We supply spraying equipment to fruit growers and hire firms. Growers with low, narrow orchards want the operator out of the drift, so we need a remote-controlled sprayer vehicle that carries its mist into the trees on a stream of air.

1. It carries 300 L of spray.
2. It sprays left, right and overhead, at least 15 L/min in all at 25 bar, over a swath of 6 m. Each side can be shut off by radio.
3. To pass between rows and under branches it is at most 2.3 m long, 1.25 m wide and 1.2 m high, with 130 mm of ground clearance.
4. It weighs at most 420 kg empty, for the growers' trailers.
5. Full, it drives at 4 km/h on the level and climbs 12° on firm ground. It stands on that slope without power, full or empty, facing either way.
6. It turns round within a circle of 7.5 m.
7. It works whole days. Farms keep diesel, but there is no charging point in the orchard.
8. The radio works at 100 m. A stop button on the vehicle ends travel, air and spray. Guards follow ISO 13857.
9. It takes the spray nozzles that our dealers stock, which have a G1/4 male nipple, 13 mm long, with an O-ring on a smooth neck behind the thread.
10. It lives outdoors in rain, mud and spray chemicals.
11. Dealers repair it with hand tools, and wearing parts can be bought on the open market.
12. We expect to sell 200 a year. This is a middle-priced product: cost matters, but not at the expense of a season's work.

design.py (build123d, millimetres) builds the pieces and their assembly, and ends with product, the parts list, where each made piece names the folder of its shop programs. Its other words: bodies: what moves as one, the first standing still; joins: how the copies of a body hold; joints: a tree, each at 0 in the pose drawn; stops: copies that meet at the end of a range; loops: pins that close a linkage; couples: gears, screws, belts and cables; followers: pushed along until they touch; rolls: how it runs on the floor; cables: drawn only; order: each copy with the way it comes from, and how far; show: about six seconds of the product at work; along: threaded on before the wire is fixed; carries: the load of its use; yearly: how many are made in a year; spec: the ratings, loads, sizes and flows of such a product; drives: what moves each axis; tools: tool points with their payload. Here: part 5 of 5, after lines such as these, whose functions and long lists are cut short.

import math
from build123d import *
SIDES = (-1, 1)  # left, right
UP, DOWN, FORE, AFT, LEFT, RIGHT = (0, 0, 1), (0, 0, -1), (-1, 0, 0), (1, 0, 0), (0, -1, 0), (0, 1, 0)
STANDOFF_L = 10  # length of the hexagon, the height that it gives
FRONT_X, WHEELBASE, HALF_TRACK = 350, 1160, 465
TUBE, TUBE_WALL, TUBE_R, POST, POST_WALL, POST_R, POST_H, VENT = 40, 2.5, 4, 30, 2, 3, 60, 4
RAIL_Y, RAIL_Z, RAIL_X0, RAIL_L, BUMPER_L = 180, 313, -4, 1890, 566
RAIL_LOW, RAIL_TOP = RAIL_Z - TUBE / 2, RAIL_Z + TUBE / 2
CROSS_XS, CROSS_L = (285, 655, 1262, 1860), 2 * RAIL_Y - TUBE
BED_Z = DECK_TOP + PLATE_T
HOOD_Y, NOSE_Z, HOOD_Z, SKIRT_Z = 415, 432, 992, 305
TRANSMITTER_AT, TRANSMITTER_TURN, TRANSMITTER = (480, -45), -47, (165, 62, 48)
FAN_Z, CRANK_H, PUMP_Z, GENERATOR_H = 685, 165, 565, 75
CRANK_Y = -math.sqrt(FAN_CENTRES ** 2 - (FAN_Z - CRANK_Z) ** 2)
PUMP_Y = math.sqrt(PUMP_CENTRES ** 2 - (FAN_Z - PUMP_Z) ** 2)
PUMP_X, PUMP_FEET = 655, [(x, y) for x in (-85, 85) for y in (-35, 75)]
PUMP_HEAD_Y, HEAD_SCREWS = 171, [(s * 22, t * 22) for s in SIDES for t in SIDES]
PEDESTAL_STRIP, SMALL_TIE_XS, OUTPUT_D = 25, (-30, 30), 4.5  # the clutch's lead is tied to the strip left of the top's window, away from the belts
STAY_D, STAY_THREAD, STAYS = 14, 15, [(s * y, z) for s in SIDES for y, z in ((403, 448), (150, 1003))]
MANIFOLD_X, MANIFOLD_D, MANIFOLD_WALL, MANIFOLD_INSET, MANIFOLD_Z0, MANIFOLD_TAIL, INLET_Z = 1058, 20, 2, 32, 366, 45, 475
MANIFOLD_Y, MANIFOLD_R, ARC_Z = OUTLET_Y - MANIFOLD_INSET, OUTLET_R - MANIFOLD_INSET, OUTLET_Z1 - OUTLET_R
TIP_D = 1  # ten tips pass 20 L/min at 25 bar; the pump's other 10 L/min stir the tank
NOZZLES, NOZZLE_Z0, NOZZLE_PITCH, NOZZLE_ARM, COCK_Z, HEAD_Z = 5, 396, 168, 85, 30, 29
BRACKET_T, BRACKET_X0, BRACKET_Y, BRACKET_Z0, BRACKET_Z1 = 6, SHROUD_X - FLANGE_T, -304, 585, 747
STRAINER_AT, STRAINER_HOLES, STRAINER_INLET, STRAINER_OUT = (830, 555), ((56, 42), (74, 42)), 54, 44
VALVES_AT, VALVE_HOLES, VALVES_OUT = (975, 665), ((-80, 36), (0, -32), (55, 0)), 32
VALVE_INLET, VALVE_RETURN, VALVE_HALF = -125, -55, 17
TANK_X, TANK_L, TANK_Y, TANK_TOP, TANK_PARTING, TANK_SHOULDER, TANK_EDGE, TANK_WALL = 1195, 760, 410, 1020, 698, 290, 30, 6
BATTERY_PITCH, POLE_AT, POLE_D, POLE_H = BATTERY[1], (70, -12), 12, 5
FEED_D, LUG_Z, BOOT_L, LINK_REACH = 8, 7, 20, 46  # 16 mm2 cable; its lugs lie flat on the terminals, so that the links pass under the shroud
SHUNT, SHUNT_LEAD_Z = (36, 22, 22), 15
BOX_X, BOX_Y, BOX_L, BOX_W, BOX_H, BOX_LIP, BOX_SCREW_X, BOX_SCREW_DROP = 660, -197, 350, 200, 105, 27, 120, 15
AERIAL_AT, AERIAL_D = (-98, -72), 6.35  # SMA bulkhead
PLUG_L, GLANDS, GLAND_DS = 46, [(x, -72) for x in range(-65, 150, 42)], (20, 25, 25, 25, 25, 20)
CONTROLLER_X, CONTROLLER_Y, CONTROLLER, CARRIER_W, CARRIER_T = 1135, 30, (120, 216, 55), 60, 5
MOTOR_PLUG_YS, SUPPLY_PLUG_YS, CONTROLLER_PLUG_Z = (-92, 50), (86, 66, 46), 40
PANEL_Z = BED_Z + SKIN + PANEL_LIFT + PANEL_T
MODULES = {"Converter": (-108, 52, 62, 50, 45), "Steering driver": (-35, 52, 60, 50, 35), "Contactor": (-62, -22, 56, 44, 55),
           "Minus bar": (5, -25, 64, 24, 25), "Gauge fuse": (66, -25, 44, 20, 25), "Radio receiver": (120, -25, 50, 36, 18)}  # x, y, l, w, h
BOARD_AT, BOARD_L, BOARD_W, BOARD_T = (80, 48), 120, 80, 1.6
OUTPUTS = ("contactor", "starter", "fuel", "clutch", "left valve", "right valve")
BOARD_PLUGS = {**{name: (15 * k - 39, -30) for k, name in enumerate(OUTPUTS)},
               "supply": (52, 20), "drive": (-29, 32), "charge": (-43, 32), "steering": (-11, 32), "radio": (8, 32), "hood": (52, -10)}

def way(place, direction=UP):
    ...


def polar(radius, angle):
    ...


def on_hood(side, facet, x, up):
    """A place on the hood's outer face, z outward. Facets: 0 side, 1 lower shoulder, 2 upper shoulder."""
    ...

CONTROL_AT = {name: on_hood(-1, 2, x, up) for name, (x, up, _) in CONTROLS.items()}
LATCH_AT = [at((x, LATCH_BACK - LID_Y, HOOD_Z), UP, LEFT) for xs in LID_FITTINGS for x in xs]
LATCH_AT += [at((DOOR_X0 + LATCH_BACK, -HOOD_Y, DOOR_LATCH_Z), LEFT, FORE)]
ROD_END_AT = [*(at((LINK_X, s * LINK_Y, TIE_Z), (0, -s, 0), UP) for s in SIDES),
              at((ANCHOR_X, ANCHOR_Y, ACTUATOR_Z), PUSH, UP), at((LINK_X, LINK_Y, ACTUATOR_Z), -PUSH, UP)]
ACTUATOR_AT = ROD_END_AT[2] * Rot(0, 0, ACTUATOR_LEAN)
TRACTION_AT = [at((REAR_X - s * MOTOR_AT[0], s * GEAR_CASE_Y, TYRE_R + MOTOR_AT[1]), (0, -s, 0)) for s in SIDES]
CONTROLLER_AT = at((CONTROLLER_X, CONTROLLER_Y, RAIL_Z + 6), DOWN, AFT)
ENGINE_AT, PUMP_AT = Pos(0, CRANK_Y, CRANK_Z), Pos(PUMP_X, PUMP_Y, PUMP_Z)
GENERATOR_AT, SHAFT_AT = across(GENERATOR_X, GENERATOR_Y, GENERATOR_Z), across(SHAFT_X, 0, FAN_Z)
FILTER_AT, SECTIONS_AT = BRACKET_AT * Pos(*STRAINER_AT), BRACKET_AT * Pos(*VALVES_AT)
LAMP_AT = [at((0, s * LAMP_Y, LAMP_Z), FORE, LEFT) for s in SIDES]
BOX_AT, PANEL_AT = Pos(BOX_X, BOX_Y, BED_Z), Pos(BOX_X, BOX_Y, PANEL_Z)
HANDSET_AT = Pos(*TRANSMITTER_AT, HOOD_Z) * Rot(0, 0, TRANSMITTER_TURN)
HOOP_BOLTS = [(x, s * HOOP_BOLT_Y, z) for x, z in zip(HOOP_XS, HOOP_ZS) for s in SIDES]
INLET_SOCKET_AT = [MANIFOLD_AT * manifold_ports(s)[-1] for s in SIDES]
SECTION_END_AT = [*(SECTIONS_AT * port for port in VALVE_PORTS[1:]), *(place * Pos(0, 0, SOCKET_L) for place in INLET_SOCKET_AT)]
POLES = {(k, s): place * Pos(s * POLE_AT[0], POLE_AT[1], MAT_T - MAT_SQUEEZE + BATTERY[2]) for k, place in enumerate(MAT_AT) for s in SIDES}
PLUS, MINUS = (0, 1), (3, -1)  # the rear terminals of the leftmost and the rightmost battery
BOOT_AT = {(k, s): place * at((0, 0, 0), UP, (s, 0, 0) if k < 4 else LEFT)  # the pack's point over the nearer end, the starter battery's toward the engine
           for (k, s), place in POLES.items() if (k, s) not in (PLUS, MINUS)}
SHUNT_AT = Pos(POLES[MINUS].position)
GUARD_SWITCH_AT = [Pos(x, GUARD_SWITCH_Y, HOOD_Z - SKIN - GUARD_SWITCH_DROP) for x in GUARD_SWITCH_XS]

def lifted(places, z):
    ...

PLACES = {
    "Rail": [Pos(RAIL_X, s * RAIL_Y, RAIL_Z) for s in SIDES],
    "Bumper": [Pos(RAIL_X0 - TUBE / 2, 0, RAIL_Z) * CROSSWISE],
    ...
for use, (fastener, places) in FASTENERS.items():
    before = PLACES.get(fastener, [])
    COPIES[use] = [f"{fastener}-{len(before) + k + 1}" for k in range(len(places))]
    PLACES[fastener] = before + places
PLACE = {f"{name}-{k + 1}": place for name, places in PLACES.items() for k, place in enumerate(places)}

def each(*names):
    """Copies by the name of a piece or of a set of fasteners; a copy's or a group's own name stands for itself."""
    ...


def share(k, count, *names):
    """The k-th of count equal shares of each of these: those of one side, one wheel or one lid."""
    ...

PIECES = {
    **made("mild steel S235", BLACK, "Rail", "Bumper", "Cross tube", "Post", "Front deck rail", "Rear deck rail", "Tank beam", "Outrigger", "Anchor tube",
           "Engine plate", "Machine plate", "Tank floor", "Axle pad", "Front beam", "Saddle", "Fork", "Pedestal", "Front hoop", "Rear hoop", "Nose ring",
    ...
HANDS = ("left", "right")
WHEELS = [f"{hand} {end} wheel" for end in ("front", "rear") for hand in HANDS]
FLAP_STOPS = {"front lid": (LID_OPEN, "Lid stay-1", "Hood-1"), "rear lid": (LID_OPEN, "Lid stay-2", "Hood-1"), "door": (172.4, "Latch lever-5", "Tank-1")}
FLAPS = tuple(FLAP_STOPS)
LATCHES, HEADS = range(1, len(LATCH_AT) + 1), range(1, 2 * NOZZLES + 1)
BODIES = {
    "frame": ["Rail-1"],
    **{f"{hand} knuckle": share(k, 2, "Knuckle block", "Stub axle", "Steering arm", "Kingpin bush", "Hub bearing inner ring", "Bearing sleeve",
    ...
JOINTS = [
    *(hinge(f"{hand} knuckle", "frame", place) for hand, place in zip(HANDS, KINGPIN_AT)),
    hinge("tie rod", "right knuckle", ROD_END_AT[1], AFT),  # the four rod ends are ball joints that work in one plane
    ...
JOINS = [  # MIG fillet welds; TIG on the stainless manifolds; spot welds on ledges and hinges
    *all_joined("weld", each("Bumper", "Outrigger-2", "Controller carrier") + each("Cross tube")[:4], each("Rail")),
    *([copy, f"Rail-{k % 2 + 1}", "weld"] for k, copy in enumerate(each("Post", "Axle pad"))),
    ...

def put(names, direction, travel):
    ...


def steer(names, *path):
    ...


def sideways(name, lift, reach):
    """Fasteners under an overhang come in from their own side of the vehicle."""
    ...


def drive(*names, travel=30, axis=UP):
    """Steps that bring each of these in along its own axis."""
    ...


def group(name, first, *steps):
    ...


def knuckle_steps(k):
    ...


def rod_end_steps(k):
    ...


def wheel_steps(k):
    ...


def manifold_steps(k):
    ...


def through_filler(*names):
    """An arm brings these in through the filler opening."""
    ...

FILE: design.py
def latch_steps(k):
    place = LATCH_AT[k]
    return [*drive(*share(k, 5, "Catch")), put(share(k, 5, "catch rivets"), way(place, DOWN), 15),
            steer(share(k, 5, "Latch base", "Latch lever", "Latch bail"), way(place, (4.5, 0, 0)), way(place, (0, 0, 40))),
            put(share(k, 5, "latch rivets"), way(place, DOWN), 15)]


ORDER = [  # every weldment is coated before anything is pressed, screwed or riveted to it
    # frame, welded in a jig
    {"put": each("Bumper")}, put(["Rail"], AFT, 50), put(each("Cross tube")[:4] + ["Controller carrier"], UP, 60),
    put(["Anchor tube"], LEFT, 40), put(["Anchor post"], UP, 150),
    put(each("Crush sleeve")[:8], UP, 60), put(["Axle pad"], DOWN, 30), put(["Post"], UP, 30), put(["Front deck rail", "Rear deck rail"], UP, 30),
    put(["Tank beam", "Outrigger", *each("Cross tube")[4:]], UP, 120), put(each("Crush sleeve")[8:], UP, 60),
    put(["Engine plate", "Machine plate", "Tank floor"], UP, 60), put(["Jack lug", *each("Stop block")[2:]], UP, 30),
    group("belt shield", ["Belt shield"], put(["Shield apron"], RIGHT, 30)), put(["@belt shield"], UP, 30),
    # axles, steering and wheels
    group("front beam", ["Front beam"], put(["Saddle"], UP, 40), put(["Fork-1"], LEFT, 30), put(["Fork-2"], RIGHT, 30), put(each("Stop block")[:2], UP, 20)),
    put(["@front beam"], DOWN, 120), put(["Rear axle housing", "Traction motor", "Parking brake", "Half shaft"], DOWN, 180),
    put(["U-bolt"], DOWN, 120), *sideways("axle nuts", 55, 200),
    group("actuator", ["Steering actuator housing", "Steering actuator rod"], *rod_end_steps(2), *rod_end_steps(3)),
    put(["@actuator"], DOWN, 100), *drive("anchor nut"), *knuckle_steps(0), *knuckle_steps(1), put(["Link spacer-3"], FORE, 60),
    *drive("left link bolt", "right link bolt", travel=90), put(["Link spacer-1", "Link spacer-2"], DOWN, 60),
    group("tie rod", ["Tie rod"], *rod_end_steps(0), *rod_end_steps(1)), put(["@tie rod"], DOWN, 60), *drive("link nuts"),
    *(step for k in range(4) for step in wheel_steps(k)),
    # generator and batteries, from below
    put(["Generator", "Generator rotor"], DOWN, 250), *drive("generator bolts", "Motor controller", "controller screws", travel=60),
    group("batteries", ["Battery tray"], put(each("Battery mat")[:6], UP, 100), *(put([copy], UP, 100) for copy in each("Battery")),
          put(each("Battery strap")[:2], UP, 200), *drive("strap bolts", "strap nuts", "Main fuse", "Charge shunt", *each("Terminal boot")[:6])),
    put(["@batteries"], DOWN, 200), *drive("tray bolts", travel=60), *sideways("tray nuts", 20, 300),
    # air outlet
    group("outlet", ["Shroud"], put(["Front plate"], AFT, 30), put(["Inlet flange"], FORE, 30), put(["Vane"], AFT, 150), put(["Outlet guard"], AFT, 40),
          put(["Blanking plate", "Outlet floor"], AFT, 30), put(["Valve bracket"], LEFT, 150), put(share(0, 2, "Outlet foot"), DOWN, 80),
          group("back plate", ["Back plate"], put(["Cone"], FORE, 30), put(share(1, 2, "Outlet foot"), AFT, 30)), put(["@back plate"], AFT, 120),
          *manifold_steps(0), *manifold_steps(1),
          *(put([copy], UP if z > ARC_Z else (0, math.copysign(1, y), 0), 40) for copy, (y, z) in zip(each("Stay"), STAYS)), *drive("stay washers", "stay screws", travel=14),
          put(["Strainer", "Section valves"], LEFT, 130), *drive("valve screws", "Pressure gauge", "Hose O-ring", "Hose end 16")),
    put(["@outlet"], UP, 200), *drive("outlet bolts", travel=60), *sideways("outlet nuts", 14, 300),
    # fan shaft, built on its pedestal and slid into the shroud
    group("fan", ["Pedestal"], put(["Pedestal web"], RIGHT, 70),
          *(put(share(k, 2, "Pillow housing", "Pillow outer ring", "Pillow inner ring"), UP, 30) for k in (0, 1)), *drive("pillow bolts", "pillow nuts", travel=60),
          put(["Fan shaft"], AFT, 350), *(steer([copy], way(PLACE[copy], (0, 0, 4.8)), (20, 0, 0)) for copy in each("Pillow grub screw")),
          *drive("Pulley key"), put(["Drive pulley"], AFT, 180), *drive("pulley set screw", "End key"),
          put(["Rotor hub", "Rotor blade"], AFT, 80), put(["Clutch pulley", "Clutch coil"], FORE, 80),
          *drive("shaft washers", "shaft bolts", "clutch bolt", "clutch nut")),
    steer(["@fan"], (-79, 0, 0), (0, 0, 30), (-30, 0, 0), (0, 0, 620)), *drive("pedestal bolts"),
    *(steer([copy], (0, s * 40, 0), (0, 0, 620)) for copy, s in zip(each("Guard half"), SIDES)), *drive("guard screws", travel=16),
    # pump, engine and belts
    put(["Pump crankcase", "Pump head", "Pump crank"], UP, 400), *drive("head screws", travel=80),
    *drive(*each("pump bolts")[:2], travel=45), steer(each("pump bolts")[2:3], (0, 0, -26), (-130, 0, 0), (0, 0, -250)), *drive(each("pump bolts")[3], "pump nuts"),
    group("engine", ["Engine block", "Fuel tank", "Starter motor", "Oil filler", "Speed knob", "Crankshaft"], put(["Engine pulley"], AFT, 30), *drive("pulley screws", travel=90)),
    put(["@engine"], UP, 600), *drive(*each("engine bolts")[:3], travel=45), steer(each("engine bolts")[3:], (0, 0, -45), (85, 0, 0), (0, 0, -200)),
    *drive("engine nuts", travel=22), *drive("jack screws", travel=45),
    {"put": each("Fan belt", "Pump belt", "Generator belt"), "in_place": "wound"},  # laid on slack, then tensioned in the slots
    # controls
    group("control box", ["Control box"], *drive("Clinch nut", "Gland", "Multi-hole gland", "Hood plug", "Gland nut", "Large gland nut", "Aerial", "Aerial nut"),
          *drive("Isolator", axis=DOWN), *drive("Isolator nut", "Isolator key")),
    put(["@control box"], UP, 500), *drive("Plate spacer", travel=120),
    group("mounting plate", ["Mounting plate"], put(MODULES, UP, 30), *drive("module screws", "Standoff", "Control board", "board screws", travel=60)),
    steer(["@mounting plate"], (0, 0, 500)), *drive("box screws", travel=120),
    group("box lid", ["Box lid"], put(["Box gasket"], DOWN, 40)), put(["@box lid"], UP, 400), *drive("box lid screws", travel=15),
    put(["Belt guard"], UP, 450), *drive("belt guard screws", travel=14),
    put(["Battery mat-7"], UP, 500), put(["Starter battery"], UP, 500), steer(["Battery strap-3"], (0, 0, 185), (0, 150, 0)),
    *drive("starter strap screws", *each("Terminal boot")[6:]),
    # tank
    group("tank", ["Tank"], put(["Tank insert"], DOWN, 30), *drive("Port gasket", "Level gasket", "Port elbow", "Drain fitting", "Level elbow"),
          *through_filler("Port nut", "Level nut"), *drive("Filler gasket", "Filler ring", "filler screws", travel=60), *through_filler("filler nuts"),
          put(["Basket"], UP, 200), put(["Tank lid"], UP, 60)),
    put(["@tank"], UP, 600), *drive("tank washers", "tank bolts"),
    *drive("Hose end 20", "Hose clip 26", "Hose clip 11", travel=22), {"put": each("Cable tie", "Hose tie", "Small cable tie"), "in_place": "tied"},
    # hood
    group("front hoop", ["Front hoop"], put(["Nose ring"], FORE, 30)), put(["@front hoop"], UP, 550), steer(["Rear hoop"], (-40, 0, 0), (0, 0, 700)),
    *(steer([copy], (0, 0, 60), (40 if x < FRONT_X else -40, 0, 0), (0, y, 0)) for copy, (x, y, _) in zip(each("hoop bolts"), HOOP_BOLTS)), *drive("hoop nuts"),
    group("hood", ["Hood"], put(["Ledge-1", "Ledge-2", "Switch bracket"], DOWN, 30), put(["Ledge-3"], RIGHT, 30),
          *(put(share(k, 2, "Lid switch", "Lid switch plunger"), DOWN, 40) for k in (0, 1)), put(["Lid switch nut"], UP, 30),
          put(["Front lid", "Rear lid"], UP, 30), put(["Lid stay"], DOWN, 30), put(["Door"], LEFT, 30),
          *(put(pair, way(PLACE[pair[0]]), 30) for pair in zip(each("Lid hinge", "Door hinge"), each("Hinge flap"))),
          *(step for k in range(5) for step in latch_steps(k)),
          *drive("Emergency stop switch", "Light switch", axis=DOWN), *drive("Stop switch nut", "Light switch nut", "Emergency stop button", "Light switch knob"),
          put(["Gauge", "Gauge dial"], way(CONTROL_AT["gauge"]), 60), *drive("Key switch", "Gauge nut", "Key switch nut", "clip screw", "Cable clip", "clip nut", travel=50)),
    put(["@hood"], UP, 750), *drive("hood screws", "hinge screws"),
    group("nose", ["Nose"], *(put(share(k, 2, "Lamp bezel", "Lamp reflector", "Lamp lens"), FORE, 60) for k in (0, 1)), *drive("lamp screws", "lamp nuts", travel=40)),
    put(["@nose"], FORE, 120), *drive("nose screws", travel=80),
    group("silencer", ["Silencer"], put(["Silencer lock ring"], LEFT, 40)), put(["@silencer"], RIGHT, 130),
    put(["Transmitter back", "Transmitter face", "Transmitter cover"], UP, 60),
]


BEND_RATIO = 3.2  # bend radius of cables and hoses, in diameters


def cable(d, finish, *corners, on="frame", ends_on=None):
    """A run through corners that are rounded; with ends_on, its last corner and its end move with that body."""
    points = [p.position if isinstance(p, Location) else Vector(p) for p in corners]
    runs = [(b - a).normalized() for a, b in zip(points, points[1:])]
    way_points = [(points[0], runs[0])]
    for p, u, v in zip(points[1:], runs, runs[1:]):
        half, r = math.radians(u.get_angle(v)) / 2, BEND_RATIO * d
        middle = p + (v - u).normalized() * r * (1 / math.cos(half) - 1)
        way_points += [(p - u * r * math.tan(half), u), (middle, (u + v).normalized()), (p + v * r * math.tan(half), v)]
    way_points.append((points[-1], runs[-1]))
    bodies = [ends_on if ends_on and len(way_points) - k <= 4 else on for k in range(len(way_points))]
    return {"d": d, "finish": finish, "through": [[body, tuple(p), tuple(u)] for body, (p, u) in zip(bodies, way_points)]}


def hose(d, finish, *corners):
    """A run that is held by a clip near each end."""
    run = cable(d, finish, *corners)
    for index, end, reach in ((1, 0, 0.45 * d), (-1, -1, -0.45 * d)):
        body, p, u = run["through"][end]
        run["through"].insert(index, [body, tuple(Vector(p) + Vector(u) * reach), u])
    return run


def terminal(name, height, dx=0, dy=0):
    """From a module's top, or a plug of the board, straight up to that height over the mounting plate."""
    if name in MODULES:
        x, y, *_, z = MODULES[name]
    else:
        x, y, z = BOARD_AT[0] + BOARD_PLUGS[name][0], BOARD_AT[1] + BOARD_PLUGS[name][1], STANDOFF_L + BOARD_T
    return [PANEL_AT * Pos(x + dx, y + dy, up) for up in (z, height)]


def gland(k, height, z, dx=0, dy=0):
    """From that height in the box, down through a gland to z."""
    x, y = BOX_X + GLANDS[k][0] + dx, BOX_Y + GLANDS[k][1] + dy
    return [(x, y, PANEL_Z + height), (x, y, z)]


def jumper(d, finish, start, end, height, start_shift=(0, 0), end_shift=(0, 0)):
    return cable(d, finish, *terminal(start, height, *start_shift), *terminal(end, height, *end_shift)[::-1])


def output(name, z, *corners):
    """Five two-core leads share the fifth gland."""
    k = OUTPUTS.index(name)
    return cable(OUTPUT_D, SHEATH, *terminal(name, 80 - 6 * k), *gland(4, 80 - 6 * k, z, *polar(5.4, (0, 246, 318, 174, 102, 30)[k])), *corners)


def lead(k, angle, height, z):
    """One of three leads through a gland."""
    return gland(k, height, z, *polar(4.8, angle))


def to_controller(k, z, x):
    """Along the left rail at that height, under it at x, and into one of the motor controller's three front plugs."""
    plug = CONTROLLER_AT * Pos(-CONTROLLER[0] / 2 - 32, SUPPLY_PLUG_YS[k], CONTROLLER_PLUG_Z)
    _, y, low = plug.position
    return [(740, RAIL_SIDE, z), (x, RAIL_SIDE, z), (x, RAIL_SIDE, low - 27), (x, y, low), plug]


def pole(k, sign):
    """From a battery's plus or minus terminal straight out of its boot."""
    return [BOOT_AT[k, sign] * Pos(x, 0, LUG_Z) for x in (POLE_D / 2, LINK_REACH)]

def shunt_end(sign, reach):
    """From the shunt's rear or front face straight out."""
    return [SHUNT_AT * Pos(sign * x, 0, SHUNT_LEAD_Z) for x in (SHUNT[0] / 2, reach)]


def behind(name, depth, reach, dx=0, dy=0):
    return [CONTROL_AT[name] * Pos(dx, dy, -z) for z in (depth, reach)]


SHEATH, RED, GREY, YELLOW = "black rubber", "red plastic", "grey plastic", "#c9b81e plastic"
CLIP_AT, PORT_AT = PLACE["Cable clip-1"] * Pos(0, 20, 7.2), lifted(PLACES["Port elbow"], 25)
SOLENOID_AT = PLACE["Starter motor-1"] * Pos(-12, 48, -105)
TIED_X, TIED_Y, TIED_Z = (PLACE["Small cable tie-1"] * Pos(OUTPUT_D / 2, 0)).position
RAIL_SIDE, HOSE_Z, HEAD_Y = -RAIL_Y - TUBE / 2 - 4.5, RAIL_TOP - 15, PUMP_Y + PUMP_HEAD_Y

# Supply rails
#   48 V    four 12 V 20 Ah batteries in series, floated at 55 V by the 1500 W generator; 80 A fuse on the plus terminal, then isolator and contactor;
#           links, plus and minus up to the motor controller: 16 mm2, XLPE for 125 C, 100 A in the box, with crimped ring lugs
#   12 V    15 A converter behind the isolator; its output is switched by the key; 10 A fuse on the board; coils 6 A, lamps 1.5 A; 1.5 mm2
#   5 V     regulator on the board, 60 mA: processor, receiver, potentiometer
#   starter a 12 V 20 Ah battery of its own, charged by the engine's coil; 180 A; 16 mm2
# Loads and inputs
#   motor controller, 75 A from the battery at most: contactor, minus bar and the board's drive plug; 2 x 16 mm2 and 6 cores, second gland;
#     the axle has no differential, so the board gives each wheel its own speed, from the steering angle
#   two traction motors, 36 A and 60 A peak each, their Hall encoders and 48 V brakes: motor controller; 3 x 6 mm2 + 7 cores each, on keyed plugs
#   steering actuator, 8 A peak, its end switches and potentiometer: steering driver; 2 x 1 mm2 + 3 cores, first gland
#   generator, 32 A: the contactor's battery side, minus bar and the board's charge plug; 2 x 10 mm2 and 2 cores, third gland;
#     the board halves its output while the clutch is in, which leaves the engine a tenth of its torque in hand
#   charge shunt, 150 A 50 mV, between the minus terminal and the minus lead: the regulator's shunt input; twisted 2 x 0.5 mm2, on keyed plugs;
#     the regulator lets 5 A into the batteries at most, and the generator gives that and what the loads draw
#   contactor coil, starter relay, fuel solenoid, fan clutch, two section valves: low-side outputs of the board; 2 x 0.75 mm2, fifth gland
#   key, stop button, lid switches, light switch, lamps: hood loom, 6 x 1.5 mm2, which unplugs under the control box
#   voltmeter: the contactor's battery side, through a 1 A fuse straight to the hood plug; the board carries no 48 V
#   the stop button, and either lid's switch, opens the 12 V feed of all six outputs: the contactor drops, the brakes close, engine, fan and spray stop
CABLES = [
    # wire-reinforced PVC hose 19 x 26 from the sump by the strainer to the pump, and from the regulator back into the tank, which it stirs
    hose(26, YELLOW, PORT_AT[0] * Pos(24, 0), PORT_AT[0] * Pos(305, 0), (1420, -290, 345), (1320, -255, HOSE_Z), (1020, -255, HOSE_Z),
         *(FILTER_AT * Pos(STRAINER_INLET, y, STRAINER_OUT) for y in (HOSE_Z - STRAINER_AT[1], -25))),
    hose(26, YELLOW, *(FILTER_AT * Pos(x, 0, STRAINER_OUT) for x in (-34, PUMP_X - STRAINER_AT[0])), (PUMP_X, BRACKET_Y - STRAINER_OUT, RAIL_LOW - 13),
         (PUMP_X, HEAD_Y, RAIL_LOW - 13), (PUMP_X, HEAD_Y, PUMP_Z - 50)),
    hose(26, SHEATH, *(SECTIONS_AT * Pos(VALVE_RETURN, y, VALVES_OUT) for y in (-25, HOSE_Z - VALVES_AT[1])), (1225, -300, HOSE_Z),
         PORT_AT[1] * Pos(92, 0), PORT_AT[1] * Pos(24, 0)),
    # braided spray hose for 60 bar with crimped ends: 13 x 20 from the pump to the control unit, 10 x 16 on to the manifolds
    hose(20, SHEATH, PLACE["Hose end 20-1"] * Pos(0, 0, 19), (PUMP_X + 58, HEAD_Y, 850), *(SECTIONS_AT * Pos(-250, y, VALVES_OUT) for y in (205, 0)),
         PLACE["Hose end 20-2"] * Pos(0, 0, 19)),
    hose(16, SHEATH, *(SECTION_END_AT[0] * Pos(0, 0, z) for z in (19, 62)), (930, -MANIFOLD_Y, INLET_Z), SECTION_END_AT[2] * Pos(0, 0, 19)),
    hose(16, SHEATH, *(SECTION_END_AT[1] * Pos(0, 0, z) for z in (19, 62)), (980, -325, 365), (975, 230, 365), (930, MANIFOLD_Y, 365), (930, MANIFOLD_Y, INLET_Z),
         SECTION_END_AT[3] * Pos(0, 0, 19)),
    hose(11, "#8c9460 plastic", *(place * Pos(10, 0, 14) for place in PLACES["Level elbow"])),  # level tube
    # batteries
    *(cable(FEED_D, SHEATH, *pole(k, -1), *pole(k + 1, 1)[::-1]) for k in range(3)),
    cable(FEED_D, RED, *(PLACE["Isolator-1"] * Pos(-11, 0, z) for z in (-38, -64)), PANEL_AT * Pos(-149, -36, 91), PANEL_AT * Pos(-85, -60, 91), *lead(3, 60, 91, 368),
          (770, -226, 368), (840, -226, 368), *(POLES[PLUS] * Pos(0, y, 15) for y in (-80, -14))),
    cable(FEED_D, SHEATH, *terminal("Minus bar", 51, 16, -5), *lead(3, 210, 51, 358), (770, -216, 358), (920, -216, 358), (940, -120, 402), *shunt_end(1, 60)[::-1]),
    cable(4, GREY, *shunt_end(-1, 50), (800, 0, 402), (700, 0, 390), *(GENERATOR_AT * Pos(20, 8, z) for z in (90, 52))),
    cable(FEED_D, RED, pole(4, 1)[0], (400, 125, 620), (400, 125, 338), (CROSS_XS[0], 125, 338), (CROSS_XS[0], -288, 338), (255, -288, 450), (180, -292, 620),
          *(SOLENOID_AT * Pos(6, 0, z) for z in (-50, 0))),
    cable(FEED_D, SHEATH, *pole(4, -1), (400, 170, 648), (275, 170, 648)),
    # inside the control box
    cable(FEED_D, RED, *(PLACE["Isolator-1"] * Pos(11, 0, z) for z in (-38, -64)), PANEL_AT * Pos(-127, -36, 88), *terminal("Contactor", 88, -11, -14)[::-1]),
    jumper(4, RED, "Contactor", "Steering driver", 70, (0, 17), (-12, -12)),
    jumper(4, RED, "Contactor", "Converter", 70, (-12, -2), (0, -12)),
    jumper(4, RED, "Contactor", "Gauge fuse", 69, (12, -2), (-6, 4)),
    cable(2.5, RED, *terminal("Gauge fuse", 36, 6), *gland(5, 36, BED_Z + 9, -7)),
    jumper(4, SHEATH, "Minus bar", "Steering driver", 52, (-4, 8), (12, -12)),
    jumper(4, SHEATH, "Minus bar", "Converter", 62, (-16, 8), (12, 4)),
    jumper(4, SHEATH, "Converter", "supply", 66, (-6, 19)),
    jumper(4, GREY, "Steering driver", "steering", 50, (12, 4)),
    jumper(3, GREY, "Radio receiver", "radio", 40),
    cable(2.5, SHEATH, *terminal("Radio receiver", 34, 0, -10), PANEL_AT * Pos(120, -57, 34), PANEL_AT * Pos(70, -57, 18), PANEL_AT * Pos(-60, -57, 18),
          PANEL_AT * Pos(*AERIAL_AT, 18), BOX_AT * Pos(*AERIAL_AT, 10)),
    jumper(3, SHEATH, "Contactor", "contactor", 74, (13, 17)),
    # drives
    cable(7, GREY, *terminal("Steering driver", 82, -4, 8), PANEL_AT * Pos(-108, -22, 76), *gland(0, 70, 316), (550, RAIL_SIDE, 316), (225, RAIL_SIDE, 316), (175, RAIL_SIDE, 350),
          (90, RAIL_SIDE, 350), (70, -130, 350), (40, 10, 320), (100, 40, 325), *(Pos(0, 0, up) * ACTUATOR_AT * Pos(52, 0, 250) for up in (62, 28)), ends_on="actuator"),
    cable(FEED_D, RED, *terminal("Contactor", 81, 4, 7), *lead(1, 140, 81, 309), *to_controller(2, 309, 982)),
    cable(FEED_D, SHEATH, *terminal("Minus bar", 51, -8, 2), *lead(1, 0, 51, 325), *to_controller(0, 325, 1005)),
    cable(6, GREY, *terminal("drive", 82), *lead(1, 250, 82, 317), *to_controller(1, 317, 992)),
    cable(15, SHEATH, *(CONTROLLER_AT * Pos(x, MOTOR_PLUG_YS[0], CONTROLLER_PLUG_Z) for x in (92, 160)), (1350, 148, RAIL_Z), (1410, 148, RAIL_Z), (1460, 140, 338),
          (1540, 128, 338), TRACTION_AT[0].position + (-48, 96, 44)),
    cable(15, SHEATH, *(CONTROLLER_AT * Pos(x, MOTOR_PLUG_YS[1], CONTROLLER_PLUG_Z) for x in (92, 161))),
    cable(6, RED, *terminal("Contactor", 76, 18, -15), *lead(2, 330, 76, 342), (662, -160, 342), *(GENERATOR_AT * Pos(-10, -8, z) for z in (90, 52))),
    cable(6, SHEATH, *terminal("Minus bar", 46, 2, -3), *lead(2, 90, 46, 358), (672, -160, 358), *(GENERATOR_AT * Pos(0, 0, z) for z in (100, 52))),
    cable(6, GREY, *terminal("charge", 58), *lead(2, 210, 62, 350), (682, -160, 350), *(GENERATOR_AT * Pos(10, -8, z) for z in (110, 52))),
    output("starter", 382, (720, RAIL_SIDE, 382), (600, RAIL_SIDE, 382), (530, RAIL_SIDE, 327), (246, RAIL_SIDE, 327), (210, RAIL_SIDE, 415), (210, CRANK_Y - 127, 415),
           (210, CRANK_Y - 127, 500), (170, -305, 620), *(SOLENOID_AT * Pos(-8, 0, z) for z in (-60, 0))),
    output("fuel", 377, (720, RAIL_SIDE, 377), (606, RAIL_SIDE, 377), (534, RAIL_SIDE, 322), (236, RAIL_SIDE, 322), (200, RAIL_SIDE, 415), (200, CRANK_Y - 127, 415),
           ENGINE_AT * Pos(200, -127, 20), ENGINE_AT * Pos(200, -105, 20)),
    output("clutch", 388, (690, -150, 388), (680, TIED_Y, 388), (680, TIED_Y, TIED_Z), (TIED_X - 10, TIED_Y, TIED_Z), (484, TIED_Y, FAN_Z), (484, -54, FAN_Z)),
    *(output(f"{hand} valve", 390, (768 + 5 * s, -315 - 3 * s, 390), (768 + 5 * s, -315 - 3 * s, 750 + 4 * s), SECTIONS_AT * Pos(21 * s, 90 + 4 * s, 32), SECTIONS_AT * Pos(21 * s, 62, 32))
      for hand, s in zip(HANDS, SIDES)),
    # hood loom
    cable(9, SHEATH, *terminal("hood", 70), *gland(5, 70, BED_Z + 9, 2)),
    cable(9, SHEATH, *(PLACE["Hood plug-1"] * Pos(0, 0, PLUG_L + z) for z in (0, 32)), (840, -388, BED_Z - PLUG_L - 32), (835, -392, 745), CLIP_AT * Pos(-60, 0), CLIP_AT * Pos(120, 0),
          CONTROL_AT["key"] * Pos(70, 0, -75), *behind("key", 38, 75, 4)[::-1]),
    cable(4, SHEATH, *behind("key", 38, 56, -6), *behind("light", 36, 56, 4)[::-1]),
    *(cable(2.5, colour, *behind("key", 38, 63, 3, 8 * s), *behind("gauge", 50, 63, 0, 10 * s)[::-1]) for colour, s in zip((SHEATH, RED), SIDES)),
    cable(5, SHEATH, *behind("key", 38, 72, -3, -6), CONTROL_AT["gauge"] * Pos(-20, -8, -72), CONTROL_AT["stop"] * Pos(260, 0, -54), *behind("stop", 36, 54)[::-1]),
    cable(5, SHEATH, *behind("key", 38, 95, -3, 6), *(GUARD_SWITCH_AT[1] * Pos(0, y, -14) for y in (-50, -25))),
    cable(5, SHEATH, *(GUARD_SWITCH_AT[k] * Pos(0, 0, z) for k, z in ((1, -26), (1, -44), (0, -44), (0, -26)))),
    cable(5, SHEATH, *behind("light", 36, 56, -4), CONTROL_AT["gauge"] * Pos(-30, 0, -56), (300, -290, 880), (62, -290, 880), LAMP_AT[0] * Pos(20, 0, -62), LAMP_AT[0] * Pos(20, 0, -35)),
    cable(5, SHEATH, *(LAMP_AT[0] * Pos(-20, 0, z) for z in (-35, -58)), *(LAMP_AT[1] * Pos(0, 0, z) for z in (-58, -35))),
    # the transmitter's wrist cord
    cable(4, SHEATH, HANDSET_AT * Pos(TRANSMITTER[0] / 2, 8, 6), HANDSET_AT * Pos(125, 12, 2.5), (600, -228, HOOD_Z + 8),
          *(on_hood(-1, 2, x, up) * Pos(0, 0, lift) for x, up, lift in ((612, 108, 3), (660, 112, 3), (645, 138, 9), (612, 134, 9))), on="transmitter"),
]

product = {
    "name": "Remote-controlled orchard sprayer vehicle, 300 L",
    "yearly": 200,
    "pieces": PIECES,
    "bodies": BODIES,
    "joins": JOINS,
    "joints": JOINTS,
    "stops": [{"joint": flap, "at": reach, "between": pair} for flap, (reach, *pair) in FLAP_STOPS.items()],
    "loops": [{"between": ["tie rod", "left knuckle"], "at": tuple(ROD_END_AT[0].position), "axis": UP},
              {"between": ["actuator", "right knuckle"], "at": tuple(ROD_END_AT[3].position), "axis": UP}],
    "couples": [{"follows": "fan", "drive": "crank", "between": ["Clutch pulley-1", "Engine pulley-1"], "belt": "Fan belt-1"},
                {"follows": "pump", "drive": "fan", "between": ["Pump crank-1", "Drive pulley-1"], "belt": "Pump belt-1"},
                {"follows": "generator", "drive": "crank", "between": ["Generator rotor-1", "Engine pulley-1"], "belt": "Generator belt-1"}],
    "followers": [{"joint": f"bail {n}", "between": [f"Latch bail-{n}", f"Catch-{n}", f"{FLAPS[(n - 1) // 2].capitalize()}-1"], "toward": -1} for n in LATCHES],
    "drives": [*({"joint": wheel, "by": ["Rear axle housing-1", shaft], "rated": 220, "peak": 360, "speed": 330, "brake": True}
                 for wheel, shaft in zip(WHEELS[2:], each("Half shaft"))),
               # the actuator has no brake of its own: its screw locks itself
               {"joint": "steering", "by": ["Steering actuator rod-1", "Steering actuator housing-1"], "rated": 2500, "peak": 3100, "speed": 35, "brake": True},
               {"joint": "crank", "by": ["Engine block-1", "Crankshaft-1"], "rated": 21, "peak": 23, "speed": 15600}],
    "rolls": {"along": FORE, "wheels": [list(pair) for pair in zip(WHEELS, each("Tyre"))]},
    "tools": [{"on": "Tank-1", "at": [TANK_X + TANK_L / 2, 0, TANK_PARTING], "payload_kg": 300}],
    "carries": [{"on": ["Tank floor-1"], "newtons": 2950}],  # 300 L of spray
    "cables": CABLES,
    "order": ORDER,
    "show": [{"light": True, "seconds": 0.5},
             {"move": {"roll": 600, "crank": 1080}, "seconds": 1.5, "steady": True},
             {"move": {"roll": 1000, "crank": 2160, "steering": 60, **{f"nozzle {n}": 20 for n in HEADS}}, "seconds": 1.5},
             {"move": {"roll": 1400, "crank": 3240, "steering": -60, **{f"nozzle {n}": -20 for n in HEADS}}, "seconds": 1.5},
             {"move": {"roll": 1800, "crank": 4320, "steering": 0, **{f"nozzle {n}": 0 for n in HEADS}}, "seconds": 1.5}],
    "spec": {"size": [2020, 1115, 1040], "grams": 330000,
             "volts": 48, "use": "vehicle, outdoor",
             "loads": [{"in": "Tank-1", "bar": 0.06}, *({"in": copy, "bar": 25} for copy in each("Left manifold", "Right manifold"))],  # the tank is vented
             "flows": [{"of": "water", "bar": 25, "in": tuple((INLET_SOCKET_AT[(n - 1) // NOZZLES] * Pos(0, 0, 3)).position),
                        "out": tuple((PLACE[f"Nozzle head-{n}"] * Pos(0, 0, 33)).position), "open": {f"cock {n}": 0}, "shut": {f"cock {n}": 90}, "bore": TIP_D}
                       for n in HEADS]},
}
